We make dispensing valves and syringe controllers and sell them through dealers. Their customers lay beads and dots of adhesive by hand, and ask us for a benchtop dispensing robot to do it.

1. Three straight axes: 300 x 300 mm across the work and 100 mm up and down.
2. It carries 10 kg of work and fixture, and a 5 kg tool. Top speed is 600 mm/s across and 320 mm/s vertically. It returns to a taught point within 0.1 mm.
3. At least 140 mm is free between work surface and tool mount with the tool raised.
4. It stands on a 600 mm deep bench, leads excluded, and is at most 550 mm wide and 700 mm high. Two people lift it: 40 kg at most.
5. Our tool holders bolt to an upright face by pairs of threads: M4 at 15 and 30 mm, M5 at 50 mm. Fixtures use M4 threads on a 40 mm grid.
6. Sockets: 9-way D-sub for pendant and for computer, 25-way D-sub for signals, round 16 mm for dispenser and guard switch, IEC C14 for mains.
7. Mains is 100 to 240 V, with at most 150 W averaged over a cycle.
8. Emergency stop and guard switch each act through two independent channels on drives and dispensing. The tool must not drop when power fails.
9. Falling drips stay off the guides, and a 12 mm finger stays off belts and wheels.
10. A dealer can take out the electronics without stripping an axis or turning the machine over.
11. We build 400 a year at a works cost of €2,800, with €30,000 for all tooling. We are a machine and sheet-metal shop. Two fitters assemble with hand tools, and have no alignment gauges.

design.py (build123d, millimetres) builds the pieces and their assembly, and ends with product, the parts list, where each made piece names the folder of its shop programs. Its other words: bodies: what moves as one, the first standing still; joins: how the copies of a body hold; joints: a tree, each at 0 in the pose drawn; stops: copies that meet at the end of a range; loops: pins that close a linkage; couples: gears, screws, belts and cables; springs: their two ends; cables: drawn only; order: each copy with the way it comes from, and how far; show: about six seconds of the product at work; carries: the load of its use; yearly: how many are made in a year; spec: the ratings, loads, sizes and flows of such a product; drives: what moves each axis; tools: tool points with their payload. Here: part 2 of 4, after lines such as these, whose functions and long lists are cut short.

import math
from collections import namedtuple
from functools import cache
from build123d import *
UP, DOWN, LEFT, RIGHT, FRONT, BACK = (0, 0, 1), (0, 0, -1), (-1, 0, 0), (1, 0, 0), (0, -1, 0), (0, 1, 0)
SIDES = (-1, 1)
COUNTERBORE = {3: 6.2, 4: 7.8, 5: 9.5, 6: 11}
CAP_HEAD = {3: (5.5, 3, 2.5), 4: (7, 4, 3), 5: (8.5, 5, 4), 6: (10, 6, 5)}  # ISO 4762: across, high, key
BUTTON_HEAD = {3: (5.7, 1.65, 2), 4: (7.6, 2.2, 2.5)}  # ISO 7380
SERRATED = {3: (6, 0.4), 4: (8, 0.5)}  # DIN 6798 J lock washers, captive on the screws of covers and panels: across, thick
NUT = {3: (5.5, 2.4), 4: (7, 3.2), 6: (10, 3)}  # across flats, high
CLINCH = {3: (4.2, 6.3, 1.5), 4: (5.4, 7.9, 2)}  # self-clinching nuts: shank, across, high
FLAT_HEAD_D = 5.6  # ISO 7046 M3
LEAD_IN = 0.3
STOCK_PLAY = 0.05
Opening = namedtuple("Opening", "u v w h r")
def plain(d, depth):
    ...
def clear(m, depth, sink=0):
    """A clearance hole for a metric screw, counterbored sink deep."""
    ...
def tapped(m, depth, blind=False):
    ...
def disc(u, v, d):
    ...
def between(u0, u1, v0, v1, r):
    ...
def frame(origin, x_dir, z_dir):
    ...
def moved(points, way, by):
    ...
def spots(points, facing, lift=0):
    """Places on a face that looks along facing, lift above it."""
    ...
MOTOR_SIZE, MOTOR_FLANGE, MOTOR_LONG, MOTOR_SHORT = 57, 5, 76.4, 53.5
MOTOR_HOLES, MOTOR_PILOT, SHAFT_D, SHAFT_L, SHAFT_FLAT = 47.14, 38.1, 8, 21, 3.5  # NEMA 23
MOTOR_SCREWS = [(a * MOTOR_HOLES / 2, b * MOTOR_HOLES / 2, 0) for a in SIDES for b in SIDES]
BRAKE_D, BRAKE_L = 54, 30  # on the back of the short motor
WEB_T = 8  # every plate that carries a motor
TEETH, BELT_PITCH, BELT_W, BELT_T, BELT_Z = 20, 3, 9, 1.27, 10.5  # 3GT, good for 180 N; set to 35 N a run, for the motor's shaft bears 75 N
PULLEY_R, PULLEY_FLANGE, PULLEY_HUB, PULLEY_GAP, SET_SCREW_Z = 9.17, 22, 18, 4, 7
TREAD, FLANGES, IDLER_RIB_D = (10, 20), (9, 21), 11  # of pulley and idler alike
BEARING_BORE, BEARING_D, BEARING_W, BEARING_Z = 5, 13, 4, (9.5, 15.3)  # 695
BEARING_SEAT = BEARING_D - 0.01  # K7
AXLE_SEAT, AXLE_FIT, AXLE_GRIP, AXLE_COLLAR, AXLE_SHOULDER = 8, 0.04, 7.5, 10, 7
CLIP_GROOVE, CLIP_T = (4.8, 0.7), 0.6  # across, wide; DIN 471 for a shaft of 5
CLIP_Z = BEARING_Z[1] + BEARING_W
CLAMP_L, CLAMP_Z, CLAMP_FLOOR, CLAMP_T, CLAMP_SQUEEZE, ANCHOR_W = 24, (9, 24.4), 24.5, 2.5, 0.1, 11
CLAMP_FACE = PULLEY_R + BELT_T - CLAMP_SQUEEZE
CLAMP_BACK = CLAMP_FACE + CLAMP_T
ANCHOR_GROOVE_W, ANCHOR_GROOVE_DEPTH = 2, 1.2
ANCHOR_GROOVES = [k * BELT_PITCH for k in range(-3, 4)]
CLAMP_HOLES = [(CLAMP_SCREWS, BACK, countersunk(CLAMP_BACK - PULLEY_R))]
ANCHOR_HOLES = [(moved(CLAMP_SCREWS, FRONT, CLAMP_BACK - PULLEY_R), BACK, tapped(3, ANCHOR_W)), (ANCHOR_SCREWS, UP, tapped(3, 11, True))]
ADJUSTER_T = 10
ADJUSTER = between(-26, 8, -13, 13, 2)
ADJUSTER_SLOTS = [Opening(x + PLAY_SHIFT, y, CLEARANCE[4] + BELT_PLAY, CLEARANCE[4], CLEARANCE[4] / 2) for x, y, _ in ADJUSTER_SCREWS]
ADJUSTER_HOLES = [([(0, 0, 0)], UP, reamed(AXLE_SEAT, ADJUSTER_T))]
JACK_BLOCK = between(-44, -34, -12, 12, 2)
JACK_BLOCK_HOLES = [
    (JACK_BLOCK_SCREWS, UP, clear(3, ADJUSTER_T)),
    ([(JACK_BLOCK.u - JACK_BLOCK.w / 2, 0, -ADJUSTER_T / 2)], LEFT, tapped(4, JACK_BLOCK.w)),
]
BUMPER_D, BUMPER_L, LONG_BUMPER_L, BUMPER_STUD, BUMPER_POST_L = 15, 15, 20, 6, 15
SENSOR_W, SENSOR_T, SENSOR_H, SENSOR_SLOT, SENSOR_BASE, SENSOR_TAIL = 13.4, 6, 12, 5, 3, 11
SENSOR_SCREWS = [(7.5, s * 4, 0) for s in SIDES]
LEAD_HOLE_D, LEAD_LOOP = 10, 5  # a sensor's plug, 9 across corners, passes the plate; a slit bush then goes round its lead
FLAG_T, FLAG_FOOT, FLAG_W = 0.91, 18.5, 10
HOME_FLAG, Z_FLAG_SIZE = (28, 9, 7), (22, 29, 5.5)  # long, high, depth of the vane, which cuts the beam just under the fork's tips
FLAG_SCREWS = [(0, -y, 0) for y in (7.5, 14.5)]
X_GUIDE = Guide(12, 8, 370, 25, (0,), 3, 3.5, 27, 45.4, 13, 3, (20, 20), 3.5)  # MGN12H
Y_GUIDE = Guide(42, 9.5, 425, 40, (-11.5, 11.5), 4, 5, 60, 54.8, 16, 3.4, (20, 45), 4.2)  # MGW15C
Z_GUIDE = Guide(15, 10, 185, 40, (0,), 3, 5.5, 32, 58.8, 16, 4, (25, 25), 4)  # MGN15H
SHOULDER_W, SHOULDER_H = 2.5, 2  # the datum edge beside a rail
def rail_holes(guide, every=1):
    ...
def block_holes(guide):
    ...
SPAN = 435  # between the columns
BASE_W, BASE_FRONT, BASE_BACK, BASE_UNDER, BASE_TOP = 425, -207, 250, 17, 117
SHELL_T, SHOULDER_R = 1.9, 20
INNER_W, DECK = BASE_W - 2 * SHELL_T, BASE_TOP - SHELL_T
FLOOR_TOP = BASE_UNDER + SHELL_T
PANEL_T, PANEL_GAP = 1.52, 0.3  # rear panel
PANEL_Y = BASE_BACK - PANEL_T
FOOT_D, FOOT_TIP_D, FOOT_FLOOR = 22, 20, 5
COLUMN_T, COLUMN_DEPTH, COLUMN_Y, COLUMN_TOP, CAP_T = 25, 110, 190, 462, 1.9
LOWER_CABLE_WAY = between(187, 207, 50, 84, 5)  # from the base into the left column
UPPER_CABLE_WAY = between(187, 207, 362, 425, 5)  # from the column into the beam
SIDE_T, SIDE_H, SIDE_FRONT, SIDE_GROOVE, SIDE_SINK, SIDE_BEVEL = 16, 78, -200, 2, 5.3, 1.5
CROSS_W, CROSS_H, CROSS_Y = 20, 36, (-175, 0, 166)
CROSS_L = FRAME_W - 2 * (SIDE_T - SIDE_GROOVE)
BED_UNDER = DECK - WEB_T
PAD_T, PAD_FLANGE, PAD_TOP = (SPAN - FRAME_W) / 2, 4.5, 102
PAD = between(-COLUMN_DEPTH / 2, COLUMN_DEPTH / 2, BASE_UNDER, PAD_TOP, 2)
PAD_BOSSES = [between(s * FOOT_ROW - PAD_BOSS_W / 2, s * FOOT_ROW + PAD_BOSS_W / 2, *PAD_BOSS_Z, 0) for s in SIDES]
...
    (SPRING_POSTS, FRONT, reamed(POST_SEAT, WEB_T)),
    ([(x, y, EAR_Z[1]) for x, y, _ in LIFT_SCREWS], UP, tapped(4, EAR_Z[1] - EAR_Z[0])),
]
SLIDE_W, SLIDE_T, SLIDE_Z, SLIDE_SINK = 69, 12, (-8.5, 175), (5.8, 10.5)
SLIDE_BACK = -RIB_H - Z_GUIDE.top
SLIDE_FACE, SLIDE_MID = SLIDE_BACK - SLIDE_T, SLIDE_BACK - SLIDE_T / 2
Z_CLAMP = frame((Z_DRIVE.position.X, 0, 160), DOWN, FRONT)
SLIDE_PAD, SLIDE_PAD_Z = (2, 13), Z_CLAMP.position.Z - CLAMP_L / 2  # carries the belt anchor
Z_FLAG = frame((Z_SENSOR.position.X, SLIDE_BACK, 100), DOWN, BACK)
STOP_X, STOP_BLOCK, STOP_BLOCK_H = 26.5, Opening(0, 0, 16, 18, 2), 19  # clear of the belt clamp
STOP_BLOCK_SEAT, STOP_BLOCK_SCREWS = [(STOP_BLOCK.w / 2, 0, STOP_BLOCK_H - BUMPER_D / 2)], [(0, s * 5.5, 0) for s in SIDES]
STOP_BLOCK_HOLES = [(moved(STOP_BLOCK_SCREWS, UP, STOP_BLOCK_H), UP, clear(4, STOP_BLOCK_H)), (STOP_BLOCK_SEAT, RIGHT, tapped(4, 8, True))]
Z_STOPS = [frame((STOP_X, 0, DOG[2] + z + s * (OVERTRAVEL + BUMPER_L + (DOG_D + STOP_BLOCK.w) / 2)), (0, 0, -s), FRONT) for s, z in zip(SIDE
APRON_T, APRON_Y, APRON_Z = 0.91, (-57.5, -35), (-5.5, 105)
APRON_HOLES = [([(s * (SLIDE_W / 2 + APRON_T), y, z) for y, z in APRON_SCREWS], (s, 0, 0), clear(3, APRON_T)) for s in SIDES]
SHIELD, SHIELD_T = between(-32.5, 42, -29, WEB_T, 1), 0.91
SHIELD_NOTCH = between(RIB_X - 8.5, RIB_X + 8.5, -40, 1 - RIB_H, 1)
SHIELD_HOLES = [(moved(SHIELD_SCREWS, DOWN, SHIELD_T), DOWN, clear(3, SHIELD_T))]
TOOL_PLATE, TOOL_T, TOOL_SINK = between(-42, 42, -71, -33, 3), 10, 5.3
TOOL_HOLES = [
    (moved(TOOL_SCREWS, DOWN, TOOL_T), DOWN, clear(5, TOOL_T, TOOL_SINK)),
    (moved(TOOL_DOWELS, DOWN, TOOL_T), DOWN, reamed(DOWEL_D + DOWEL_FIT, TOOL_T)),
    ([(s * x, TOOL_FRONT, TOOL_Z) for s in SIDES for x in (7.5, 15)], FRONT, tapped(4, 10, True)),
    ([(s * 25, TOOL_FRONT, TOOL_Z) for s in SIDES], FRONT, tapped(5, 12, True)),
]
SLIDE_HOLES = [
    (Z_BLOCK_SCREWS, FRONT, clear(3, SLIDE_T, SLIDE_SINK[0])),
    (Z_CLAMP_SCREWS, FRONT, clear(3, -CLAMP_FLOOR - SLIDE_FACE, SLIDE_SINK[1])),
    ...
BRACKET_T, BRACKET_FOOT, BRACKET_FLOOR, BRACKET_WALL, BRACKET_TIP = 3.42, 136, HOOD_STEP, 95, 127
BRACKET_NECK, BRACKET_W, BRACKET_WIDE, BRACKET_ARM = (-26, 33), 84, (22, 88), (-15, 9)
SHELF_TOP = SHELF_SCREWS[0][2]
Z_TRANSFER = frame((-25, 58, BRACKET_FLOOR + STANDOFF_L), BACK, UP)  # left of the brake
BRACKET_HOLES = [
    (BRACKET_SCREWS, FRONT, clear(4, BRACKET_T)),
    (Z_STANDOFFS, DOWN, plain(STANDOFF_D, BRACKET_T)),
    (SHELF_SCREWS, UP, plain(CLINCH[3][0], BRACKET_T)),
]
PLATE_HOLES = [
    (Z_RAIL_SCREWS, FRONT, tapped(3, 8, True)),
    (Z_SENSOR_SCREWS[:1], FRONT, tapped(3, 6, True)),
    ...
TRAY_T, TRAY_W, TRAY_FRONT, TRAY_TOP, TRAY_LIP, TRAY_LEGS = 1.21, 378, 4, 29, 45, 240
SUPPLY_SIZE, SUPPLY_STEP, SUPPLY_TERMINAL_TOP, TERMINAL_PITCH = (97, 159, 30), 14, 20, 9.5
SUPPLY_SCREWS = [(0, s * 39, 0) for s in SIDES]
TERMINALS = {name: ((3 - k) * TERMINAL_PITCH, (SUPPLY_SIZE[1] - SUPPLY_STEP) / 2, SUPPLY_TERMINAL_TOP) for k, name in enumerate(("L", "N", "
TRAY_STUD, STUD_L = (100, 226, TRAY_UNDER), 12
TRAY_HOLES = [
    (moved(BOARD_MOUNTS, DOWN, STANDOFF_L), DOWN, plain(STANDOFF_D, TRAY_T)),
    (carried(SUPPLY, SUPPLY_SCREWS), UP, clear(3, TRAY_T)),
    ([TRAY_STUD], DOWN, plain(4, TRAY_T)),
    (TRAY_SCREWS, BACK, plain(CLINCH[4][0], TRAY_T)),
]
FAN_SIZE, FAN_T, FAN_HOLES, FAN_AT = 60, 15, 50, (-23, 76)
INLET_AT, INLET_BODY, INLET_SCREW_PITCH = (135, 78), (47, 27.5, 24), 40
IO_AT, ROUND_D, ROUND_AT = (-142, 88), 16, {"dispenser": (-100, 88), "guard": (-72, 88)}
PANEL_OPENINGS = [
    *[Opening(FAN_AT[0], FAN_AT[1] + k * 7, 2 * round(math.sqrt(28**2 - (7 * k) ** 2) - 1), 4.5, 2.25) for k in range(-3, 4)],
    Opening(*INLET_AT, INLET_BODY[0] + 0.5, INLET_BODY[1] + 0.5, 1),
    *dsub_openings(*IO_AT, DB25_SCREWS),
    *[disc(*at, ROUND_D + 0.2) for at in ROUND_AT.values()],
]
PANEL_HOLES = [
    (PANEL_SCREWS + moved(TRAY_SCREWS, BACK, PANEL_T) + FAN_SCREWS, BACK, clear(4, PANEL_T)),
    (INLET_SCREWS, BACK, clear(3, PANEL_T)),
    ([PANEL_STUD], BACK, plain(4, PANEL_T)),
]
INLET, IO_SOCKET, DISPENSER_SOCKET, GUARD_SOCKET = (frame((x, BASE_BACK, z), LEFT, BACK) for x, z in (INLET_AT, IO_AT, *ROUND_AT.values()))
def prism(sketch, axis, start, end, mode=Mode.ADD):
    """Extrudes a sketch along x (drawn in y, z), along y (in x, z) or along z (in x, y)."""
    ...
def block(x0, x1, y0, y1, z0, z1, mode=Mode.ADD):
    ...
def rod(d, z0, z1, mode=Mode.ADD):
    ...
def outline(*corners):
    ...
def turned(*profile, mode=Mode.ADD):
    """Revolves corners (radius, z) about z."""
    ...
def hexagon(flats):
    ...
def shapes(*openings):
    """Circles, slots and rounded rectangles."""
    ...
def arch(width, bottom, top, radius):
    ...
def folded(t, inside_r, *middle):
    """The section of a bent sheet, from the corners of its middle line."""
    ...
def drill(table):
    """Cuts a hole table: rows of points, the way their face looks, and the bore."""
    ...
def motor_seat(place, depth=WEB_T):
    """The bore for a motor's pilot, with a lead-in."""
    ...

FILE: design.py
def frame_side(side):
    with BuildPart() as bar:
        block(0, -side * SIDE_T, SIDE_FRONT, PANEL_Y, FLOOR_TOP, FLOOR_TOP + SIDE_H)
        chamfer(bar.edges().filter_by(Axis.Y).group_by(Axis.Z)[-1].sort_by(Axis.X, reverse=side < 0)[-1], SIDE_BEVEL)  # leads the shell on
        for y in CROSS_Y:
            half = CROSS_W / 2 + STOCK_PLAY
            block(-side * SIDE_T, side * (SIDE_GROOVE - SIDE_T), y - half, y + half, FLOOR_TOP, FLOOR_TOP + SIDE_H, Mode.SUBTRACT)
        if side < 0:
            prism(shapes(LOWER_CABLE_WAY), "x", 0, SIDE_T, Mode.SUBTRACT)
        drill(side_holes(side))
    return bar.part


def make_left_side():
    return frame_side(-1)


def make_right_side():
    return frame_side(1)


def make_cross_bar():
    with BuildPart() as bar:
        block(-CROSS_L / 2, CROSS_L / 2, -CROSS_W / 2, CROSS_W / 2, BED_UNDER - CROSS_H, BED_UNDER)
        block(*CROSS_NOTCH, -CROSS_W / 2, CROSS_W / 2, BED_UNDER - CROSS_NOTCH_DEPTH, BED_UNDER, Mode.SUBTRACT)
        drill(CROSS_HOLES)
    return bar.part


def make_column_pad():
    with BuildPart() as pad:
        prism(shapes(PAD), "x", 0, PAD_FLANGE)
        for u, v, w, h, _ in PAD_BOSSES:
            block(PAD_FLANGE, PAD_T, u - w / 2, u + w / 2, v - h / 2, v + h / 2)
        prism(shapes(PAD_WINDOW), "x", 0, PAD_T, Mode.SUBTRACT)
        drill(PAD_HOLES)
    return pad.part


@cache
def nose_body(wall):
    """The nose as one solid with its recess, or with wall the room inside it. y = 0 is its rim."""
    lean = math.radians(NOSE_LEAN)
    front, crease = wall - NOSE_DEPTH, NOSE_CREASE - wall * math.tan(lean / 2)
    rise = NOSE_TOP + 20 - crease
    with BuildSketch() as side_view:
        Polygon((30, 0), (30, crease + rise), (front + rise * math.tan(lean), crease + rise), (front, crease), (front, 0), align=None)
        fillet(side_view.vertices().group_by(Axis.X)[0].sort_by(Axis.Y)[-1], NOSE_CREASE_R - wall)
    rim = arch(NOSE_W - 2 * wall, BASE_UNDER + wall, NOSE_TOP - wall, NOSE_CORNER_R - wall)
    mouth = shapes(Opening(RECESS.u, RECESS.v, RECESS.w + 2 * wall, RECESS.h + 2 * wall, RECESS.r + wall))
    with BuildPart() as body:
        extrude(Plane.XZ * rim, amount=NOSE_DEPTH + 5)
        draft(body.faces().filter_by(Plane.XZ, reverse=True), Plane.XZ, NOSE_DRAFT)
        prism(side_view.sketch, "x", -NOSE_W, NOSE_W, Mode.INTERSECT)
        face = body.faces().filter_by(GeomType.PLANE).sort_by(SortBy.AREA)[-2]
        fillet(face.edges().sort_by(Axis.Z)[-1], NOSE_EDGE_R - wall)
        fillet(body.faces().sort_by(Axis.Z)[0].edges().sort_by(Axis.Y)[:-1], NOSE_SOLE_R)
        extrude(Plane.XZ.offset(NOSE_DEPTH) * mouth, amount=-RECESS_DEPTH - wall, taper=RECESS_DRAFT, mode=Mode.SUBTRACT)
        fillet([edge for edge in body.edges(Select.LAST) if edge.bounding_box().size.Y < 2], NOSE_ROOT_R)
    return body.part


def nose_room():
    """What the mould's core forms: the room less the five cored bosses."""
    taper = math.tan(math.radians(NOSE_DRAFT / 2)) * NOSE_DEPTH
    bore = INSERT_D / 2 - 0.2
    with BuildPart() as boss:
        turned((INSERT_D / 2, 0), (BOSS_D / 2, 0), (BOSS_D / 2 + taper, -NOSE_DEPTH), (bore - taper, -NOSE_DEPTH), (bore, -INSERT_L), (INSERT_D / 2, -INSERT_L))
    with BuildPart() as room:
        add(nose_body(NOSE_WALL))
        with Locations(*spots(NOSE_BOSSES, BACK)):
            add(boss.part, mode=Mode.SUBTRACT)
        fillet([edge for edge in room.edges(Select.NEW) if edge.center().Y < -INSERT_L and edge.length > 3 * BOSS_D], NOSE_ROOT_R)
    return room.part


SOCKET_OPENINGS = [hole for x in SOCKET_X for hole in dsub_openings(x, SOCKET_Z, DE9_SCREWS)]
RECESS_FLOOR = RECESS_DEPTH - NOSE_DEPTH


def make_nose():
    with BuildPart() as nose:
        add(nose_body(0))
        add(nose_room(), mode=Mode.SUBTRACT)
        extrude(SLOPE * shapes(*CONTROL_HOLES), amount=-NOSE_WALL, mode=Mode.SUBTRACT)
        prism(shapes(*SOCKET_OPENINGS), "y", RECESS_FLOOR, RECESS_FLOOR + NOSE_WALL, Mode.SUBTRACT)
    return nose.part


def make_rear_panel():
    with BuildPart() as panel:
        prism(arch(INNER_W - 2 * PANEL_GAP, FLOOR_TOP + PANEL_GAP, DECK - PANEL_GAP, SHOULDER_R - SHELL_T), "y", PANEL_Y, BASE_BACK)
        prism(shapes(*PANEL_OPENINGS), "y", PANEL_Y, BASE_BACK, Mode.SUBTRACT)
        drill(PANEL_HOLES)
    return panel.part


def make_tray():
    x, z, y = (TRAY_W - TRAY_T) / 2, TRAY_TOP - TRAY_T / 2, PANEL_Y - TRAY_T / 2
    lip = TRAY_W / 2 - 2 * TRAY_T
    with BuildPart() as tray:
        prism(folded(TRAY_T, TRAY_T, (-x, FLOOR_TOP), (-x, z), (x, z), (x, FLOOR_TOP)), "y", TRAY_FRONT, TRAY_LEGS)
        prism(folded(TRAY_T, TRAY_T, (TRAY_LEGS, z), (y, z), (y, TRAY_LIP)), "x", 4 - lip, lip - 4)
        drill(TRAY_HOLES)
    return tray.part


def bare_board(size, mounts):
    with BuildPart() as board:
        prism(shapes(size), "z", 0, BOARD_T)
        drill([(mounts, DOWN, plain(BOARD_HOLE, BOARD_T))])
    return board.part


def make_main_board():
    return bare_board(MAIN_BOARD, MAIN_MOUNTS)


def make_drive_board():
    return bare_board(DRIVE_BOARD, DRIVE_MOUNTS)


def make_transfer_board():
    return bare_board(TRANSFER_BOARD, TRANSFER_MOUNTS)


# ================================================================ Y axis


def bed_section():
    edge, (inner, outer), crest = -Y_GUIDE.w / 2, GUARD_X, DECK + GUARD_H
    return outline((BED_X[0], BED_UNDER), (BED_X[1], BED_UNDER), (BED_X[1], DECK), (outer, DECK), (outer, crest), (inner, crest), (inner, DECK),
                   (edge, DECK), (edge, DECK + SHOULDER_H), (edge - SHOULDER_W, DECK + SHOULDER_H), (edge - SHOULDER_W, DECK), (BED_X[0], DECK))


def make_y_bed():
    with BuildPart() as bed:
        prism(bed_section(), "y", *BED_Y)
        for stop, end in zip(Y_RAIL_ENDS, BED_Y):
            block(*BED_X, stop, end, DECK, DECK + GUARD_H, Mode.SUBTRACT)
        for notch in BELT_NOTCHES:
            block(*GUARD_X, *notch, DECK, DECK + GUARD_H, Mode.SUBTRACT)
        motor_seat(Y_DRIVE, BED_PILOT_DEPTH)
        prism(shapes(BED_PULLEY_WAY, BED_SLOT, BED_PIN_SLOT), "z", BED_UNDER, DECK, Mode.SUBTRACT)
        drill(BED_HOLES)
    return bed.part


def saddle_section():
    (web_in, web_out), (cheek_in, cheek_out), (under, floor), (pad_x, pad_z) = SADDLE_WEB, SADDLE_CHEEK, SADDLE_FLOOR, SADDLE_PAD
    wing = [(web_in, under), (cheek_out - SADDLE_BEVEL, under), (cheek_out, under + SADDLE_BEVEL), (cheek_out, SADDLE_H),
            (cheek_in, SADDLE_H), (cheek_in, floor), (web_out, floor), (web_out, SADDLE_T)]
    return outline((-web_in, 0), (pad_x, 0), (pad_x, pad_z), (web_in, pad_z), *wing, *[(-x, z) for x, z in reversed(wing)])


def make_saddle():
    with BuildPart() as saddle:
        prism(saddle_section(), "y", -SADDLE_L / 2, SADDLE_L / 2)
        drill(SADDLE_HOLES)
    return saddle.part


def make_table():
    with BuildPart() as table:
        prism(shapes(TABLE_PLATE), "z", SADDLE_H, SADDLE_H + TABLE_T)
        drill(TABLE_HOLES)
    return table.part


def make_y_cover():
    x, z = (COVER_W - COVER_T) / 2, COVER_TOP - COVER_T / 2
    with BuildPart() as cover:
        prism(folded(COVER_T, COVER_T, (-x, COVER_SKIRT), (-x, z), (x, z), (x, COVER_SKIRT)), "y", *COVER_Y)
        drill(COVER_HOLES)
    return cover.part


def make_cover_support():
    with BuildPart() as support:
        prism(shapes(SUPPORT), "y", -SUPPORT_T / 2, SUPPORT_T / 2)
        prism(shapes(SUPPORT_RELIEF), "y", -SUPPORT_T / 2, SUPPORT_RELIEF_DEPTH - SUPPORT_T / 2, Mode.SUBTRACT)
        drill(SUPPORT_HOLES)
    return support.part


# ================================================================ bridge


def column_section(side):
    with BuildSketch() as section:
        with Locations((side * COLUMN_T / 2, 0)):
            RectangleRounded(COLUMN_T, COLUMN_DEPTH, COLUMN_R)
        for y0, y1 in COLUMN_VOIDS:
            with Locations((side * (COLUMN_INNER_WALL + COLUMN_T - COLUMN_WALL) / 2, (y0 + y1) / 2)):
                RectangleRounded(COLUMN_T - COLUMN_WALL - COLUMN_INNER_WALL, y1 - y0, 1, mode=Mode.SUBTRACT)
        with Locations(*[(side * T_SLOT_MOUTH[0] / 2, s * T_SLOT_Y) for s in SIDES]):
            Rectangle(*T_SLOT_MOUTH, mode=Mode.SUBTRACT)
        with Locations(*[(side * (T_SLOT_MOUTH[0] + T_SLOT_ROOM[0] / 2), s * T_SLOT_Y) for s in SIDES]):
            Rectangle(*T_SLOT_ROOM, mode=Mode.SUBTRACT)
    return section.sketch


COLUMN_WINDOWS = [way._replace(u=way.u - COLUMN_Y) for way in (LOWER_CABLE_WAY, UPPER_CABLE_WAY)]


def column(side):
    with BuildPart() as post:
        prism(column_section(side), "z", *COLUMN_Z)
        if side < 0:
            prism(shapes(*COLUMN_WINDOWS), "x", -COLUMN_INNER_WALL - 1, 0, Mode.SUBTRACT)
        drill(column_holes(side))
    return post.part


def make_left_column():
    return column(-1)


def make_right_column():
    return column(1)


def make_column_cap():
    with BuildPart() as cap:
        prism(shapes(Opening(0, 0, COLUMN_T, COLUMN_DEPTH, COLUMN_R)), "z", 0, CAP_T)
        drill(CAP_HOLES)
    return cap.part


def beam_section():
    top, under, lip_y = BEAM_H / 2, BEAM_H / 2 - FLANGE_T, BEAM_BACK - REAR_LIP[0]
    with BuildSketch() as section:
        Polygon((0, 0), (WEB_T, 0), (WEB_T, under), (lip_y, under), (lip_y, top - REAR_LIP[1]), (BEAM_BACK, top - REAR_LIP[1]), (BEAM_BACK, top),
                (BEAM_FRONT, top), (BEAM_FRONT, BEAM_LIP), (BEAM_PORTS[0][0], BEAM_LIP), (BEAM_PORTS[0][0], under), (0, under), align=None)
        fillet(section.vertices().group_by(Axis.X)[0].sort_by(Axis.Y)[-1], BEAM_EDGE_R)
        for y, z in BEAM_PORTS:
            with Locations((y, z - 0.25)):
                RectangleRounded(2 * PORT_BOSS_R + 1, 2 * PORT_BOSS_R - 1, PORT_BOSS_R - 1)
        with Locations(BEAM_PIN_PORT):
            RectangleRounded(PIN_BOSS, PIN_BOSS, PORT_BOSS_R - 1)
        mirror(about=Plane.XZ)
        with Locations((-SHOULDER_H / 2, -X_RAIL_Z - (X_GUIDE.w + SHOULDER_W) / 2)):
            Rectangle(SHOULDER_H, SHOULDER_W)
    return section.sketch

def make_beam():
    with BuildPart() as beam:
        prism(beam_section(), "x", -SPAN / 2, SPAN / 2)
        motor_seat(X_DRIVE)
        prism(shapes(BEAM_SLOT), "y", 0, WEB_T, Mode.SUBTRACT)
        prism(shapes(CHAIN_SLOT), "z", BEAM_H / 2 - FLANGE_T, BEAM_H / 2, Mode.SUBTRACT)
        drill(BEAM_HOLES)
    return beam.part


def strip_section():
    grooves = [p for z in (STRIP_SCREW_Z, -STRIP_SCREW_Z) for p in ((BEAM_FRONT, z + STRIP_GROOVE), (BEAM_FRONT + STRIP_GROOVE, z), (BEAM_FRONT, z - STRIP_GROOVE))]
    return outline((BEAM_FRONT + STRIP_T, -STRIP_H / 2), (BEAM_FRONT + STRIP_T, STRIP_H / 2), (BEAM_FRONT, STRIP_H / 2), *grooves, (BEAM_FRONT, -STRIP_H / 2))


def make_beam_strip():
    with BuildPart() as strip:
        prism(strip_section(), "x", -STRIP_L / 2, STRIP_L / 2)
        drill(STRIP_HOLES)
    return strip.part


def make_beam_cover():
    with BuildPart() as cover:
        prism(shapes(Opening(0, 0, STRIP_L, BEAM_H, 1)), "y", BEAM_BACK, BEAM_BACK + REAR_COVER_T)
        drill(REAR_COVER_HOLES)
    return cover.part


def carriage_section():
    (arm_in, arm_out), (lug_front, lug_back, lug_top), back, floor = CARRIAGE_ARM, CARRIAGE_LUG, -X_GUIDE.top, CARRIAGE_FLOOR
    half = [(floor, CARRIAGE_RELIEF), (back, CARRIAGE_RELIEF), (back, arm_out), (lug_back, arm_out), (lug_back, lug_top),
            (lug_front, lug_top), (lug_front, arm_in), (CARRIAGE_FACE, arm_in)]
    return outline(*half, *[(y, -z) for y, z in reversed(half)])


def make_x_carriage():
    with BuildPart() as carriage:
        prism(carriage_section(), "x", -CARRIAGE_L / 2, CARRIAGE_L / 2)
        prism(shapes(CARRIAGE_POCKET), "y", WEB_T - CLAMP_FLOOR, CARRIAGE_FLOOR, Mode.SUBTRACT)
        drill(CARRIAGE_HOLES)
    return carriage.part


# ================================================================ head


def plate_section():
    half, gap, left, right = PLATE_W / 2, PLATE_GAP / 2, RIB_X - Z_GUIDE.w / 2, RIB_X + Z_GUIDE.w / 2
    return outline((-half, 0), (left - SHOULDER_W, 0), (left - SHOULDER_W, -RIB_H - SHOULDER_H), (left, -RIB_H - SHOULDER_H), (left, -RIB_H), (right, -RIB_H), (right, 0),
                   (half, 0), (half, PLATE_BACK), (gap, PLATE_BACK), (gap, WEB_T), (-gap, WEB_T), (-gap, PLATE_BACK), (-half, PLATE_BACK))


def make_z_back_plate():
    with BuildPart() as plate:
        prism(plate_section(), "z", 0, PLATE_POSTS)
        prism(shapes(MOTOR_WINDOW), "y", -RIB_H - SHOULDER_H, WEB_T, Mode.SUBTRACT)
        prism(shapes(Z_LEAD_WAY), "y", 0, PLATE_BACK, Mode.SUBTRACT)
        drill(PLATE_HOLES)
    return plate.part


def make_z_motor_base():
    with BuildPart() as base:
        prism(shapes(MOTOR_BASE), "y", -WEB_T, 0)
        for s in SIDES:
            block(s * (POST_X - EAR_W / 2), s * (POST_X + EAR_W / 2), 0, EAR_DEPTH, *EAR_Z)
        motor_seat(Z_DRIVE)
        prism(shapes(*LOCK_SLOTS), "y", -WEB_T, 0, Mode.SUBTRACT)
        drill(MOTOR_BASE_HOLES)
    return base.part


def make_z_slide():
    with BuildPart() as slide:
        block(-SLIDE_W / 2, SLIDE_W / 2, SLIDE_FACE, SLIDE_BACK, *SLIDE_Z)
        block(*SLIDE_PAD, SLIDE_BACK, -CLAMP_FLOOR, SLIDE_PAD_Z, SLIDE_Z[1])
        drill(SLIDE_HOLES)
    return slide.part


def make_slide_cover():
    x, y = (SLIDE_W + APRON_T) / 2, APRON_Y[0] + APRON_T / 2
    with BuildPart() as cover:
        prism(folded(APRON_T, APRON_T, (-x, APRON_Y[1]), (-x, y), (x, y), (x, APRON_Y[1])), "z", *APRON_Z)
        drill(APRON_HOLES)
    return cover.part


def make_wheel_shield():
    with BuildPart() as shield:
        prism(shapes(SHIELD), "z", -SHIELD_T, 0)
        prism(shapes(SHIELD_NOTCH), "z", -SHIELD_T, 0, Mode.SUBTRACT)
        drill(SHIELD_HOLES)
    return shield.part


def make_tool_plate():
    with BuildPart() as plate:
        prism(shapes(TOOL_PLATE), "z", SLIDE_Z[0] - TOOL_T, SLIDE_Z[0])
        drill(TOOL_HOLES)
    return plate.part


def make_head_cover():
    x, y = (HOOD_W - HOOD_T) / 2, HOOD_FRONT + HOOD_T / 2
    with BuildPart() as cover:
        prism(folded(HOOD_T, HOOD_R - HOOD_T, (-x, HOOD_REACH), (-x, y), (x, y), (x, HOOD_REACH)), "z", 0, HOOD_H)
        block(0, HOOD_W, HOOD_BACK, HOOD_REACH, 0, HOOD_STEP, Mode.SUBTRACT)
        block(-HOOD_W, 0, HOOD_BACK, HOOD_REACH, 0, HOOD_H, Mode.SUBTRACT)  # the left cheek is folded from the lid and welded on
        drill(HOOD_HOLES)
    return cover.part


def make_head_lid():
    t = HOOD_T
    front, x, y, z = HOOD_FRONT + t, (t - HOOD_W) / 2, HOOD_REACH - t / 2, HOOD_H - t / 2
    corner, fold = 2 * t - HOOD_W / 2, HOOD_REACH - 2 * t
    with BuildPart() as lid:
        prism(folded(t, t, (front, z), (y, z), (y, LID_HEM)), "x", corner, LID_W / 2)
        block(-LID_W / 2, corner, front, fold - t, HOOD_H - t, HOOD_H)
        fillet(lid.edges().filter_by(Axis.Z).group_by(Axis.Y)[0], HOOD_R - t)
        prism(folded(t, t, (0, y), (x, y), (x, HOOD_BACK)), "z", LID_HEM, HOOD_H - 4 * t)
        block(-HOOD_W / 2, -LID_W / 2, HOOD_BACK, fold - t, HOOD_STEP, HOOD_H - t - WELD_GAP)
        prism(shapes(LID_SLOT), "y", HOOD_REACH - t, HOOD_REACH, Mode.SUBTRACT)
    return lid.part


def make_chain_bracket():
    t = BRACKET_T
    foot, floor, wall, shelf = WEB_T + t / 2, BRACKET_FLOOR + t / 2, BRACKET_WALL + t / 2, SHELF_TOP - t / 2
    with BuildPart() as bracket:
        prism(shapes(between(-BRACKET_W / 2, BRACKET_W / 2, *BRACKET_WIDE, 2)), "z", BRACKET_FLOOR, BRACKET_FLOOR + t)
        prism(folded(t, t, (BRACKET_WIDE[0] + t, floor), (foot, floor), (foot, BRACKET_FOOT)), "x", *BRACKET_NECK)
        prism(folded(t, t, (BRACKET_WIDE[1], floor), (wall, floor), (wall, shelf), (BRACKET_TIP, shelf)), "x", *BRACKET_ARM)
        drill(BRACKET_HOLES)
    return bracket.part


def make_stop_block():
    with BuildPart() as stop:
        prism(shapes(STOP_BLOCK), "z", 0, STOP_BLOCK_H)
        drill(STOP_BLOCK_HOLES)
    return stop.part


def post_profile(reach):
    """Corners (radius, z) of a spring post whose groove lies reach from its shoulder."""
    seat, r, neck, c, end = (POST_SEAT + POST_FIT) / 2, POST_D / 2, POST_NECK / 2, LEAD_IN, reach + POST_TIP
    return [(seat - c, -POST_GRIP), (seat, c - POST_GRIP), (seat, 0), (r, 0), (r, reach - POST_GROOVE / 2), (neck, reach - POST_GROOVE / 2),
            (neck, reach + POST_GROOVE / 2), (r, reach + POST_GROOVE / 2), (r, end - c), (r - c, end)]


POST_REACH, PIN_REACH = -WEB_T - SPRING_Y, SLIDE_FACE - SPRING_Y
SPRING_L = SPRING_Z[1] - SPRING_Z[0] - POST_D


def spring_anchor(reach):
    with BuildPart() as post:
        turned((0, -POST_GRIP), *post_profile(reach), (0, reach + POST_TIP))
    return post.part


def make_spring_post():
    return spring_anchor(POST_REACH)


def make_spring_pin():
    return spring_anchor(PIN_REACH)


def make_spring():
    with BuildPart() as spring:
        rod(SPRING_D, 0, SPRING_L)
        rod(SPRING_D - 2 * SPRING_WIRE, 0, SPRING_L, Mode.SUBTRACT)
    return spring.part


# ================================================================ pieces that the axes share


AXLE_FOOT = [((AXLE_SEAT + AXLE_FIT) / 2 - LEAD_IN, -AXLE_GRIP), ((AXLE_SEAT + AXLE_FIT) / 2, LEAD_IN - AXLE_GRIP), ((AXLE_SEAT + AXLE_FIT) / 2, 0)]
AXLE_JOURNAL = [(BEARING_BORE / 2 - LEAD_IN, FLANGES[1]), (BEARING_BORE / 2, FLANGES[1] - LEAD_IN), (BEARING_BORE / 2, BEARING_Z[0]),
                (AXLE_SHOULDER / 2, BEARING_Z[0]), (AXLE_SHOULDER / 2, BEARING_Z[0] - 1)]


def make_idler_axle():
    groove = ring(CLIP_GROOVE[0], AXLE_COLLAR, CLIP_Z, CLIP_Z + CLIP_GROOVE[1])
    with BuildPart() as axle:
        turned((0, -AXLE_GRIP), *AXLE_FOOT, (AXLE_COLLAR / 2, 0), (AXLE_COLLAR / 2, AXLE_JOURNAL[-1][1]), *reversed(AXLE_JOURNAL), (0, FLANGES[1]))
        add(groove, mode=Mode.SUBTRACT)
    return axle.part


def make_adjuster():
    with BuildPart() as adjuster:
        prism(shapes(ADJUSTER), "z", -ADJUSTER_T, 0)
        prism(shapes(*ADJUSTER_SLOTS), "z", -ADJUSTER_T, 0, Mode.SUBTRACT)
        drill(ADJUSTER_HOLES)
    return adjuster.part


def make_jack_block():
    with BuildPart() as jack:
        prism(shapes(JACK_BLOCK), "z", -ADJUSTER_T, 0)
        drill(JACK_BLOCK_HOLES)
    return jack.part


def make_belt_anchor():
    with BuildPart() as anchor:
        block(-CLAMP_L / 2, CLAMP_L / 2, PULLEY_R - ANCHOR_W, PULLEY_R, CLAMP_Z[0], CLAMP_FLOOR)
        with Locations(*[(x, PULLEY_R, (CLAMP_Z[0] + CLAMP_FLOOR) / 2) for x in ANCHOR_GROOVES]):
            Box(ANCHOR_GROOVE_W, 2 * ANCHOR_GROOVE_DEPTH, CLAMP_FLOOR - CLAMP_Z[0], mode=Mode.SUBTRACT)
        drill(ANCHOR_HOLES)
    return anchor.part


def make_belt_clamp():
    with BuildPart() as clamp:
        block(-CLAMP_L / 2, CLAMP_L / 2, CLAMP_FACE, CLAMP_BACK, *CLAMP_Z)
        block(-CLAMP_L / 2, CLAMP_L / 2, PULLEY_R, CLAMP_FACE, TREAD[1], CLAMP_Z[1])
        drill(CLAMP_HOLES)
    return clamp.part


def flag(length, height, depth):
    with BuildPart() as vane:
        prism(folded(FLAG_T, FLAG_T, (-FLAG_FOOT, FLAG_T / 2), (0, FLAG_T / 2), (0, height)), "x", -FLAG_W / 2, FLAG_W / 2)
        block(FLAG_W / 2, length - FLAG_W / 2, -FLAG_T / 2, FLAG_T / 2, height - depth, height)
        drill([(FLAG_SCREWS, DOWN, clear(3, FLAG_T))])
    return vane.part


def make_home_flag():
    return flag(*HOME_FLAG)


def make_z_flag():
    return flag(*Z_FLAG_SIZE)


# ================================================================ bought parts


def shank(d, length):
    return [(0, -length), (0.38 * d, -length), (d / 2, 0.12 * d - length)]


def cross_recess(top, across, depth):
    with Locations((0, 0, top)):
        for angle in (0, 90):
            Box(across, 0.7, 2 * depth, rotation=(0, 0, angle), mode=Mode.SUBTRACT)


@cache
def cap_screw(d, length):
    across, high, key = CAP_HEAD[d]
    with BuildPart() as screw:
        turned(*shank(d, length), (d / 2, 0), (across / 2, 0), (across / 2, 0.9 * high), (0.45 * across, high), (0, high))
        prism(hexagon(key), "z", 0.45 * high, high, Mode.SUBTRACT)
    return screw.part


@cache
def button_screw(d, length):
    across, high, key = BUTTON_HEAD[d]
    with BuildPart() as screw:
        turned(*shank(d, length), (d / 2, 0), (across / 2, 0), (across / 2, 0.15 * high), (0.4 * across, 0.62 * high), (0.22 * across, high), (0, high))
        prism(hexagon(key), "z", 0.4 * high, high, Mode.SUBTRACT)
    return screw.part


@cache
def sheet_screw(d, length):
    """A button head screw on its captive lock washer, whose teeth bite through the sheet's coat; they are left out"""
    (across, thick), bare = SERRATED[d], button_screw(d, length)
    with BuildPart() as screw:
        with Locations((0, 0, thick)):
            add(bare)
        rod(across, 0, thick)
    return screw.part


@cache
def pan_screw(length):
    with BuildPart() as screw:
        turned(*shank(3, length), (1.5, 0), (2.8, 0), (2.8, 1.1), (2.4, 1.9), (1.6, 2.4), (0, 2.4))
        cross_recess(2.4, 3, 1.3)
    return screw.part


@cache
def flat_screw(length):
    with BuildPart() as screw:
        turned(*shank(3, length), (1.5, 1.5 - FLAT_HEAD_D / 2), (FLAT_HEAD_D / 2, 0), (0, 0))
        cross_recess(0, 3, 0.9)
    return screw.part


def set_screw(d, length):
    with BuildPart() as screw:
        turned(*shank(d, length), (d / 2, 0), (0, 0))
        prism(hexagon(d / 2), "z", -d / 2, 0, Mode.SUBTRACT)
    return screw.part


@cache
def nut(d):
    with BuildPart() as part:
        prism(hexagon(NUT[d][0]), "z", 0, NUT[d][1])
        rod(d, 0, NUT[d][1], Mode.SUBTRACT)
    return part.part


@cache
def ring(bore, outside, z0, z1):
    with BuildPart() as part:
        rod(outside, z0, z1)
        rod(bore, z0, z1, Mode.SUBTRACT)
    return part.part


@cache
def dowel(d, length):
    with BuildPart() as pin:
        turned((0, 0), (0.4 * d, 0), (d / 2, 0.1 * d), (d / 2, length - 0.1 * d), (0.4 * d, length), (0, length))
    return pin.part


@cache
def clinch_nut(d):
    neck, across, high = CLINCH[d]
    with BuildPart() as part:
        turned((d / 2, -0.9), (neck / 2, -0.9), (neck / 2, 0), (across / 2, 0), (across / 2, high), (d / 2, high))
    return part.part


@cache
def lock_nut(d):
    flats, high = NUT[d]
    with BuildPart() as part:
        prism(hexagon(flats), "z", 0, high)
        rod(0.94 * flats, high, d + 1)
        rod(d, 0, d + 1, Mode.SUBTRACT)
    return part.part


def stud():
    with BuildPart() as part:
        turned((0, 0), (2, 0), (2, STUD_L - 0.48), (1.55, STUD_L), (0, STUD_L))
    return part.part


def hex_post(length, flats, thread, socket, d=3):
    with BuildPart() as post:
        prism(hexagon(flats), "z", 0, length)
        rod(d, -thread, 0)
        rod(d, length - socket, length, Mode.SUBTRACT)
    return post.part


def foot():
    with BuildPart() as part:
        turned((2.75, 0), (FOOT_D / 2, 0), (FOOT_TIP_D / 2, BASE_UNDER - 1), (FOOT_TIP_D / 2 - 1, BASE_UNDER), (5.5, BASE_UNDER), (5.5, FOOT_FLOOR), (2.75, FOOT_FLOOR))
    return part.part


def bumper(length):
    with BuildPart() as part:
        turned(*shank(4, BUMPER_STUD), (2, 0), (BUMPER_D / 2, 0), (BUMPER_D / 2, length), (0, length))
    return part.part


def circlip():
    with BuildPart() as clip:
        rod(7, 0, CLIP_T)
        block(2, 3.4, -2, 2, 0, CLIP_T)
        rod(CLIP_GROOVE[0], 0, CLIP_T, Mode.SUBTRACT)
        block(0, 5, -0.3, 0.3, 0, CLIP_T, Mode.SUBTRACT)
    return clip.part


def lead_bush():
    with BuildPart() as bush:
        turned((3.8, -WEB_T), (LEAD_HOLE_D / 2 - LEAD_IN, -WEB_T), (LEAD_HOLE_D / 2, 1 - WEB_T), (LEAD_HOLE_D / 2, 0), (6, 0), (6, 0.8), (4.4, 0.8), (3.8, 0.2))
        block(0, LEAD_HOLE_D, -0.15, 0.15, -WEB_T, 1, Mode.SUBTRACT)
    return bush.part


def slot_grommet():
    """Lines the beam's cable slot, with a flange above and a bead below."""
    rim = lambda by: shapes(Opening(0, 0, CHAIN_SLOT.w + 2 * by, CHAIN_SLOT.h + 2 * by, CHAIN_SLOT.r + by))
    with BuildPart() as grommet:
        prism(rim(0), "z", -FLANGE_T, 0)
        prism(rim(1.5), "z", 0, 1)
        prism(rim(0.5), "z", -FLANGE_T - 1, -FLANGE_T)
        prism(rim(-1), "z", -FLANGE_T - 1, 1, Mode.SUBTRACT)
    return grommet.part


def cable_clip():
    length, w, h = CABLE_CLIP
    with BuildPart() as clip:
        prism(shapes(between(-w / 2, w / 2, 0, h, 0.5)), "x", -length / 2, length / 2)
        prism(shapes(disc(0, h / 2, SENSOR_CABLE + 0.3)), "x", -length, length, Mode.SUBTRACT)
        block(-length, length, -0.7, 0.7, h / 2, h, Mode.SUBTRACT)
    return clip.part


def hole_plug():
    r = COUNTERBORE[6] / 2 - STOCK_PLAY
    with BuildPart() as plug:
        turned((0, 0), (PLUG_D / 2, 0), (PLUG_D / 2 - 0.3, PLUG_T), (0, PLUG_T))
        turned((r - 0.8, 0), (r - 0.8, -COLUMN_WALL - 2), (r - 0.3, -COLUMN_WALL - 2), (r + PLUG_BARB, -COLUMN_WALL), (r, -COLUMN_WALL), (r, 0))
        for s in SIDES:
            block(-PLUG_D, PLUG_D, s * PLUG_LEG / 2, s * PLUG_D, -COLUMN_WALL - 2, -1, Mode.SUBTRACT)
    return plug.part


def motor_stator(length, brake=False):
    with BuildPart() as stator:
        prism(shapes(Opening(0, 0, MOTOR_SIZE, MOTOR_SIZE, 4)), "z", -length, 0)
        prism(shapes(*[Opening(1.1 * x, 1.1 * y, 14, 14, 4) for x, y, _ in MOTOR_SCREWS]), "z", -length, -MOTOR_FLANGE, Mode.SUBTRACT)
        rod(MOTOR_PILOT, 0, 1.6)
        if brake:
            rod(BRAKE_D, -length - BRAKE_L, -length)
        rod(SHAFT_D + 0.06, 3 - length, 1.6, Mode.SUBTRACT)
        rod(31, 12.9 - length, -12.9, Mode.SUBTRACT)
        drill([(MOTOR_SCREWS, UP, plain(5, MOTOR_FLANGE))])
    return stator.part


def motor_rotor(length):
    with BuildPart() as rotor:
        rod(SHAFT_D, 4 - length, SHAFT_L)
        rod(30.6, 13 - length, -13)
        block(SHAFT_FLAT, SHAFT_D, -SHAFT_D, SHAFT_D, PULLEY_GAP, SHAFT_L, Mode.SUBTRACT)
        block(-SHAFT_D, SHAFT_D, SHAFT_FLAT, SHAFT_D, PULLEY_GAP, SHAFT_L, Mode.SUBTRACT)
    return rotor.part


SET_SCREW_L = 5
SET_SCREWS = [frame(tuple(v * (SHAFT_FLAT + SET_SCREW_L) for v in way[:2]) + (SET_SCREW_Z,), UP, way) for way in (RIGHT, BACK)]


def flanged_wheel():
    with BuildSketch() as toothed:
        Circle(PULLEY_R)
        with PolarLocations(PULLEY_R - 0.2, TEETH):
            Circle(0.95, mode=Mode.SUBTRACT)
    prism(toothed.sketch, "z", *TREAD)
    for edge, face in zip(TREAD, FLANGES):
        rod(PULLEY_FLANGE, edge, face)


def pulley():
    with BuildPart() as wheel:
        flanged_wheel()
        rod(PULLEY_HUB, PULLEY_GAP, FLANGES[0])
        rod(SHAFT_D, PULLEY_GAP, SHAFT_L, Mode.SUBTRACT)
        with Locations(*SET_SCREWS):
            rod(3, -SET_SCREW_L, 1, Mode.SUBTRACT)
    return wheel.part


def idler_wheel():
    (low, high), seat, rib, (below, above) = FLANGES, BEARING_SEAT / 2, IDLER_RIB_D / 2, (BEARING_Z[0] + BEARING_W, BEARING_Z[1])
    with BuildPart() as wheel:
        flanged_wheel()
        turned((0, low), (seat + LEAD_IN, low), (seat, low + LEAD_IN), (seat, below), (rib, below), (rib, above), (seat, above),
               (seat, high - LEAD_IN), (seat + LEAD_IN, high), (0, high), mode=Mode.SUBTRACT)
    return wheel.part


def belt(span):
    """The corded back of a belt, from the pulley at the origin to the idler; its teeth are left out"""
    with BuildPart() as band:
        for r, mode in ((PULLEY_R + BELT_T, Mode.ADD), (PULLEY_R, Mode.SUBTRACT)):
            prism(shapes(Opening(span / 2, 0, span + 2 * r, 2 * r, r)), "z", BELT_Z, BELT_Z + BELT_W, mode)
    return band.part


def rail_section(guide, play=0.0):
    half, top, race = guide.w / 2 + play, guide.h + play, guide.h - 2.4
    flank = [(half, 0), (half, race - 1.2 + play), (half - 1, race - 0.3 + play), (half - 1, race + 0.3 - play), (half, race + 1.2 - play), (half, top)]
    return outline(*flank, *[(-y, z) for y, z in reversed(flank)])


def rail(guide):
    with BuildPart() as bar:
        prism(rail_section(guide), "x", -guide.length / 2, guide.length / 2)
        drill([(moved(rail_holes(guide), UP, guide.h), UP, clear(guide.m, guide.h, guide.h - guide.seat))])
    return bar.part


def guide_block(guide):
    half = guide.block_l / 2
    with BuildPart() as car:
        block(-half, half, -guide.block_w / 2, guide.block_w / 2, guide.under, guide.top)
        for s in SIDES:
            block(s * half, s * (half - 6), -guide.block_w, guide.block_w, guide.top - 0.5, guide.top, Mode.SUBTRACT)
        prism(rail_section(guide, 0.02), "x", -half, half, Mode.SUBTRACT)
        drill([(block_holes(guide), UP, tapped(guide.m, guide.thread, True))])
    return car.part


def home_sensor():
    with BuildPart() as sensor:
        block(-SENSOR_T / 2, SENSOR_TAIL, -SENSOR_W / 2, SENSOR_W / 2, 0, SENSOR_BASE)
        for s in SIDES:
            block(-SENSOR_T / 2, SENSOR_T / 2, s * SENSOR_SLOT / 2, s * SENSOR_W / 2, SENSOR_BASE, SENSOR_H)
        drill([(SENSOR_SCREWS, DOWN, plain(3.2, SENSOR_BASE))])
    return sensor.part


LINK_SPLIT = (LINK_W + LINK_ROOM) / 4
LINK_CLEAR = LINK_H / 2 + LINK_PLAY
LINK_STOP = (LINK_CLEAR - LINK_H / 2 * math.sin(math.radians(LINK_BEND))) / math.cos(math.radians(LINK_BEND))  # the outer leaf's corner meets the link before it at the full fold


def link_cheeks(side, x0, x1, pivot, inner):
    """One side plate of a chain part from x0 to x1, round at its pivot: the inner leaf has the pin, the outer one the eye."""
    y0, y1 = sorted(side * y for y in ((LINK_ROOM / 2, LINK_SPLIT - LINK_PLAY / 2) if inner else (LINK_SPLIT + LINK_PLAY / 2, LINK_W / 2)))
    block(x0, x1, y0, y1, -LINK_H / 2, LINK_H / 2)
    prism(shapes(disc(pivot, 0, LINK_H)), "y", y0, y1)
    if inner:
        prism(shapes(disc(pivot, 0, LINK_PIN)), "y", *sorted((side * LINK_ROOM / 2, side * (LINK_W / 2 - 0.1))))
    else:
        prism(shapes(disc(pivot, 0, LINK_PIN + LINK_PLAY / 2)), "y", y0, y1, Mode.SUBTRACT)


def chain_link():
    with BuildPart() as link:
        block(LINK_CLEAR, LINK_PITCH - 1, -LINK_ROOM / 2, LINK_ROOM / 2, -LINK_H / 2, LINK_BAR_T - LINK_H / 2)
        block(LINK_CLEAR, LINK_PITCH - 5, -LINK_ROOM / 2, LINK_ROOM / 2, LINK_H / 2 - LINK_BAR_T, LINK_H / 2)
        for s in SIDES:
            block(LINK_CLEAR, LINK_PITCH - LINK_CLEAR, s * LINK_ROOM / 2, s * LINK_W / 2, -LINK_H / 2, LINK_H / 2)
            link_cheeks(s, LINK_CLEAR, LINK_PITCH, LINK_PITCH, True)
            block(-LINK_STOP, 0, s * (LINK_SPLIT + LINK_PLAY / 2), s * LINK_W / 2, 0, LINK_H / 2)
            link_cheeks(s, 0, LINK_CLEAR, 0, False)
    return link.part


def chain_foot():
    half = LINK_H / 2
    wedge = outline((-CHAIN_FOOT_L, -half), (-LINK_CLEAR, -half), (-LINK_CLEAR, half), (-LINK_CLEAR - 1, half), (-CHAIN_FOOT_L, 5 - half))
    with BuildPart() as end:
        block(-CHAIN_FOOT_L / 2 + 2, -LINK_CLEAR, -LINK_ROOM / 2, LINK_ROOM / 2, -half, LINK_BAR_T - half)
        for s in SIDES:
            prism(wedge, "y", *sorted((s * LINK_ROOM / 2, s * LINK_W / 2)))
            link_cheeks(s, -LINK_CLEAR, 0, 0, True)
        drill([(CHAIN_FOOT_SCREWS, DOWN, clear(3, LINK_BAR_T))])
    return end.part


def chain_end():
    half = LINK_H / 2
    with BuildPart() as end:
        block(-CHAIN_END_L, -LINK_CLEAR - 2, -LINK_ROOM / 2, LINK_ROOM / 2, -half, LINK_BAR_T - half)
        for s in SIDES:
            block(-CHAIN_END_L, -LINK_CLEAR, s * LINK_ROOM / 2, s * LINK_W / 2, -half, half)
            link_cheeks(s, -LINK_CLEAR, 0, 0, False)
        drill([(CHAIN_END_SCREWS, DOWN, clear(3, LINK_BAR_T))])
    return end.part


def cable_grip():
    """The strain relief of a chain's end: a slit rubber comb between its cheeks."""
    with BuildPart() as grip:
        block(-GRIP_L / 2, GRIP_L / 2, -LINK_ROOM / 2, LINK_ROOM / 2, -3.5, 5.5)
        prism(shapes(*[disc(lane, 1, d) for lane, d in CHAIN_CABLES]), "x", -GRIP_L, GRIP_L, Mode.SUBTRACT)
        for lane, _ in CHAIN_CABLES:
            block(-GRIP_L, GRIP_L, lane - 0.3, lane + 0.3, 1, LINK_H, Mode.SUBTRACT)
    return grip.part


def lamp_holder():
    with BuildPart() as holder:
        turned((0, -CONTROL_DEPTH["lamp"]), (2, -CONTROL_DEPTH["lamp"]), (2, -9), (LAMP_D / 2, -9), (LAMP_D / 2, 0), (4, 0), (3.6, 2.5), (2.8, 2.5), (1.5, 0.5), (1.5, -3), (2, -3), (2, -4), (0, -4))
    return holder.part


def lamp_lens():
    with BuildPart() as lens:
        rod(3, -3, 3.5)
        rod(4, -4, -3)
        fillet(lens.edges().group_by(Axis.Z)[-1], 1.4)
    return lens.part


SWITCH_THREAD = 12
PURGE_BEZEL, START_BEZEL = (19, 24, 6), (18, 24, 7.5)

def switch_barrel(depth):
    rod(SWITCH_D, -SWITCH_THREAD, 0)
    rod(SWITCH_D - 1.5, -depth, -SWITCH_THREAD)


def purge_body():
    w, h, top = PURGE_BEZEL
    with BuildPart() as body:
        prism(shapes(Opening(0, 0, w, h, 1)), "z", 0, top)
        block(-w / 2, w / 2, h / 2 - 3.5, h / 2 - 1, top, top + 6)
        switch_barrel(CONTROL_DEPTH["purge"])
    return body.part


def purge_cap():
    with BuildPart() as cap:
        rod(15, PURGE_BEZEL[2], PURGE_BEZEL[2] + 5.5)
        fillet(cap.edges().group_by(Axis.Z)[-1], 1)
    return cap.part


def purge_guard():
    w, h, top = PURGE_BEZEL
    with BuildPart() as guard:
        prism(shapes(between(-w / 2, w / 2, -h / 2, h / 2 - 3.5, 1)), "z", top, top + 7.5)
        prism(shapes(between(1 - w / 2, w / 2 - 1, 1 - h / 2, h / 2 - 4.3, 0.5)), "z", top, top + 6.5, Mode.SUBTRACT)
    return guard.part


def start_body():
    w, h, top = START_BEZEL
    with BuildPart() as body:
        prism(shapes(Opening(0, 0, w, h, 1)), "z", 0, top)
        switch_barrel(CONTROL_DEPTH["start"])
    return body.part


def start_cap():
    w, h, top = START_BEZEL
    with BuildPart() as cap:
        prism(shapes(Opening(0, 0, w - 3, h - 3, 1)), "z", top, top + 3)
        chamfer(cap.edges().group_by(Axis.Z)[-1], 0.6)
    return cap.part


def snap_in_body(size, bezel_w, bezel_h):
    """A panel switch's case, with a bezel in front and a sprung barb on each end."""
    w, h, depth = size
    prism(shapes(Opening(0, 0, bezel_w, bezel_h, 0.8)), "z", 0, 1.8)
    prism(shapes(Opening(0, 0, w, h, 0.5)), "z", -depth, 0)
    for s in SIDES:
        prism(outline((s * h / 2, -NOSE_WALL), (s * (h / 2 + 0.6), -NOSE_WALL), (s * h / 2, -NOSE_WALL - 4)), "x", -3, 3)
        block(-w, w, s * (h / 2 - 0.8), s * (h / 2 - 1.8), -NOSE_WALL - 9, -0.5, Mode.SUBTRACT)


DIGIT_X, DIGIT_WINDOW = 3.8, (4, 6)


def selector_body():
    with BuildPart() as body:
        snap_in_body(SELECTOR_BODY, 22, 24)
        with Locations(*[(s * DIGIT_X, 0, 1.8) for s in SIDES]):
            Box(*DIGIT_WINDOW, 2, mode=Mode.SUBTRACT)
        with Locations(*[(a * DIGIT_X, b * 7.5, 2.3) for a in SIDES for b in SIDES]):
            Box(5, 3.5, 1)
    return body.part


def selector_wheel():
    with BuildPart() as wheel:
        prism(shapes(Opening(0, 0, *DIGIT_WINDOW, 0.4)), "z", 0.8, 1.5)
    return wheel.part


def rocker_body():
    with BuildPart() as body:
        snap_in_body(ROCKER_BODY, 17, 21)
    return body.part


def rocker_key():
    with BuildPart() as key:
        prism(outline((-7, 1.8), (7, 1.8), (7, 2.4), (0, 3), (-6, 5.4)), "x", -5.5, 5.5)
    return key.part


STOP_DISC = (43, 0.5)


def stop_body():
    with BuildPart() as body:
        rod(20, STOP_DISC[1], 7)
        rod(SWITCH_D, 0, STOP_DISC[1])
        switch_barrel(CONTROL_DEPTH["stop"])
    return body.part


def stop_mushroom():
    with BuildPart() as knob:
        with BuildSketch(Plane.XZ):
            with BuildLine():
                Polyline((0, 20), (0, 7), (11, 7), (15, 9), (15, 14.5))
                ThreePointArc((15, 14.5), (13.6, 17.4), (10.5, 18.8))
                ThreePointArc((10.5, 18.8), (5.3, 19.7), (0, 20))
            make_face()
        revolve(axis=Axis.Z)
    return knob.part


def d_shape(screws, inset=0.0):
    wide, high = (screws - 8) / 2 - inset, 4.2 - inset
    with BuildSketch() as sketch:
        Polygon((-wide + 1.4, -high), (wide - 1.4, -high), (wide, high), (-wide, high), align=None)
        fillet(sketch.vertices(), 2.2 - inset)
    return sketch.sketch


@cache
def dsub_shell(screws):
    with BuildPart() as shell:
        prism(shapes(Opening(0, 0, screws + 6, DSUB_H, 1)), "z", 0, DSUB_FLANGE_T)
        prism(shapes(Opening(0, 0, screws - 6.4, 10.6, 2)), "z", -DSUB_TAIL, 0)
        prism(d_shape(screws), "z", DSUB_FLANGE_T, DSUB_FLANGE_T + 6)
        prism(d_shape(screws, 0.5), "z", DSUB_FLANGE_T, DSUB_FLANGE_T + 6, Mode.SUBTRACT)
        drill([([(s * screws / 2, 0, 0) for s in SIDES], DOWN, plain(3.1, DSUB_FLANGE_T))])
    return shell.part


def dsub_insert(screws, ways, female):
    upper = (ways + 1) // 2
    contacts = shapes(*[disc((k - (count - 1) / 2) * 2.77, y, 1.1) for count, y in ((upper, 1.42), (upper - 1, -1.42)) for k in range(count)])
    with BuildPart() as insert:
        prism(d_shape(screws, 0.5), "z", DSUB_FLANGE_T, DSUB_FLANGE_T + (6.2 if female else 1))
        prism(contacts, "z", DSUB_FLANGE_T + 1, DSUB_FLANGE_T + (6.2 if female else 5.5), Mode.SUBTRACT if female else Mode.ADD)
    return insert.part


ROUND_THREAD, ROUND_TAIL = (-7, 8), 12


def round_socket(ways):
    with BuildPart() as socket:
        rod(ROUND_D, *ROUND_THREAD)
        rod(19, 0, 2)
        rod(12, -ROUND_TAIL, ROUND_THREAD[0])
        rod(12.6, 2, ROUND_THREAD[1], Mode.SUBTRACT)
        with PolarLocations(3.6, ways):
            rod(1.5, 2, 6.5)
    return socket.part


def shorting_plug():
    with BuildPart() as plug:
        turned((ROUND_D / 2, 2.5), (9.2, 2.5), (9.2, 11), (7, 12), (7, 17), (0, 17), (0, ROUND_THREAD[1]), (ROUND_D / 2, ROUND_THREAD[1]))
    return plug.part


INLET_FLANGE_T = 2.5


def mains_inlet():
    w, h, depth = INLET_BODY
    with BuildPart() as inlet:
        prism(shapes(Opening(0, 0, w + 11, INLET_SCREW_PITCH + 8, 6)), "z", 0, INLET_FLANGE_T)
        prism(shapes(Opening(0, 0, w, h, 1.5)), "z", -depth, 0)
        prism(outline((-22, -12), (-6, -12), (-6, 12), (-22, 12), (-22.5, 7), (-22.5, -7)), "z", -15, INLET_FLANGE_T, Mode.SUBTRACT)  # IEC 60320 C14
        with Locations((-12, -7, 0), (-12, 7, 0), (-16, 0, 0)):
            block(-2, 2, -1, 1, -15, -2)
        block(-4, 5, -12, 12, INLET_FLANGE_T, INLET_FLANGE_T + 1)
        block(10, 21, -10, 10, INLET_FLANGE_T, INLET_FLANGE_T + 4)
        drill([([(0, s * INLET_SCREW_PITCH / 2, 0) for s in SIDES], DOWN, clear(3, INLET_FLANGE_T))])
    return inlet.part


def fan_frame():
    with BuildPart() as case:
        prism(shapes(Opening(0, 0, FAN_SIZE, FAN_SIZE, 4)), "z", 0, FAN_T)
        rod(FAN_SIZE - 3, 0, FAN_T, Mode.SUBTRACT)
        rod(24, 0, 2)
        with PolarLocations(20, 4, start_angle=45):
            block(-10, 10, -1.5, 1.5, 0, 2)
        drill([([(a * FAN_HOLES / 2, b * FAN_HOLES / 2, 0) for a in SIDES for b in SIDES], DOWN, clear(4, FAN_T))])
    return case.part


def fan_rotor():
    with BuildPart() as rotor:
        rod(24, 2, FAN_T - 1)
        with Locations((0, 0, FAN_T / 2 + 0.5)), PolarLocations(18.5, 7):
            Box(17, 11, 1, rotation=(50, 0, 0))
    return rotor.part


def power_supply():
    w, length, h = SUPPLY_SIZE
    with BuildPart() as supply:
        block(-w / 2, w / 2, -length / 2, length / 2, 0, h)
        block(-w / 2, w / 2, length / 2 - SUPPLY_STEP, length / 2, 7, h, Mode.SUBTRACT)
        block(-3.6 * TERMINAL_PITCH, 3.6 * TERMINAL_PITCH, length / 2 - SUPPLY_STEP, length / 2, 7, SUPPLY_TERMINAL_TOP - 2)
        with Locations(*TERMINALS.values()):
            rod(6.5, -2, 0)
        drill([(SUPPLY_SCREWS, DOWN, plain(3, 6))])
    return supply.part


def sticker(size):
    with BuildPart() as label:
        prism(shapes(size), "y", -LABEL_T, 0)
    return label.part


# ================================================================ assembly

ON_X, ON_Z = BRIDGE * X_DRIVE, HEAD * Z_DRIVE
MOTORS = [Y_DRIVE, ON_X, ON_Z]
IDLERS = [Y_IDLER, BRIDGE * X_IDLER, HEAD * Z_IDLER]
CLAMPS = [TABLE * Y_CLAMP, CARRIAGE * X_CLAMP, HEAD * Z_CLAMP]
SENSORS = [Y_SENSOR, BRIDGE * X_SENSOR, HEAD * Z_SENSOR]
LEAD_BUSHES = [*spots(Y_LEAD_HOLE, UP), BRIDGE * spots(X_LEAD_HOLE, FRONT)[0], HEAD * spots(Z_LEAD_HOLE, FRONT)[0]]
FLAGS = [TABLE * Y_FLAG, CARRIAGE * X_FLAG, HEAD * Z_FLAG]
BUMPER_POSTS = [spots([(s * SPAN / 2, *X_BUMPER_AT)], (-s, 0, 0))[0] for s in SIDES]
BUMPERS = [*spots(Y_BUMPERS[1:], FRONT), *[p * Pos(0, 0, BUMPER_POST_L) for p in BUMPER_POSTS], *[HEAD * p * spots(STOP_BLOCK_SEAT, RIGHT)[0] for p in Z_STOPS]]
COLUMNS = {s: Pos(s * SPAN / 2, COLUMN_Y, 0) for s in SIDES}
CAPS = [COLUMNS[s] * frame((s * COLUMN_T / 2, 0, z), RIGHT, (0, 0, end)) for end, z in zip(SIDES, COLUMN_Z) for s in SIDES]
TRANSFERS = [BRIDGE * X_TRANSFER, HEAD * Z_TRANSFER]
JACK_POSTS = [place * Pos(s * screws / 2, 0, 0) for place, screws in zip([*FRONT_SOCKETS, IO_SOCKET], (DE9_SCREWS, DE9_SCREWS, DB25_SCREWS)) for s in SIDES]
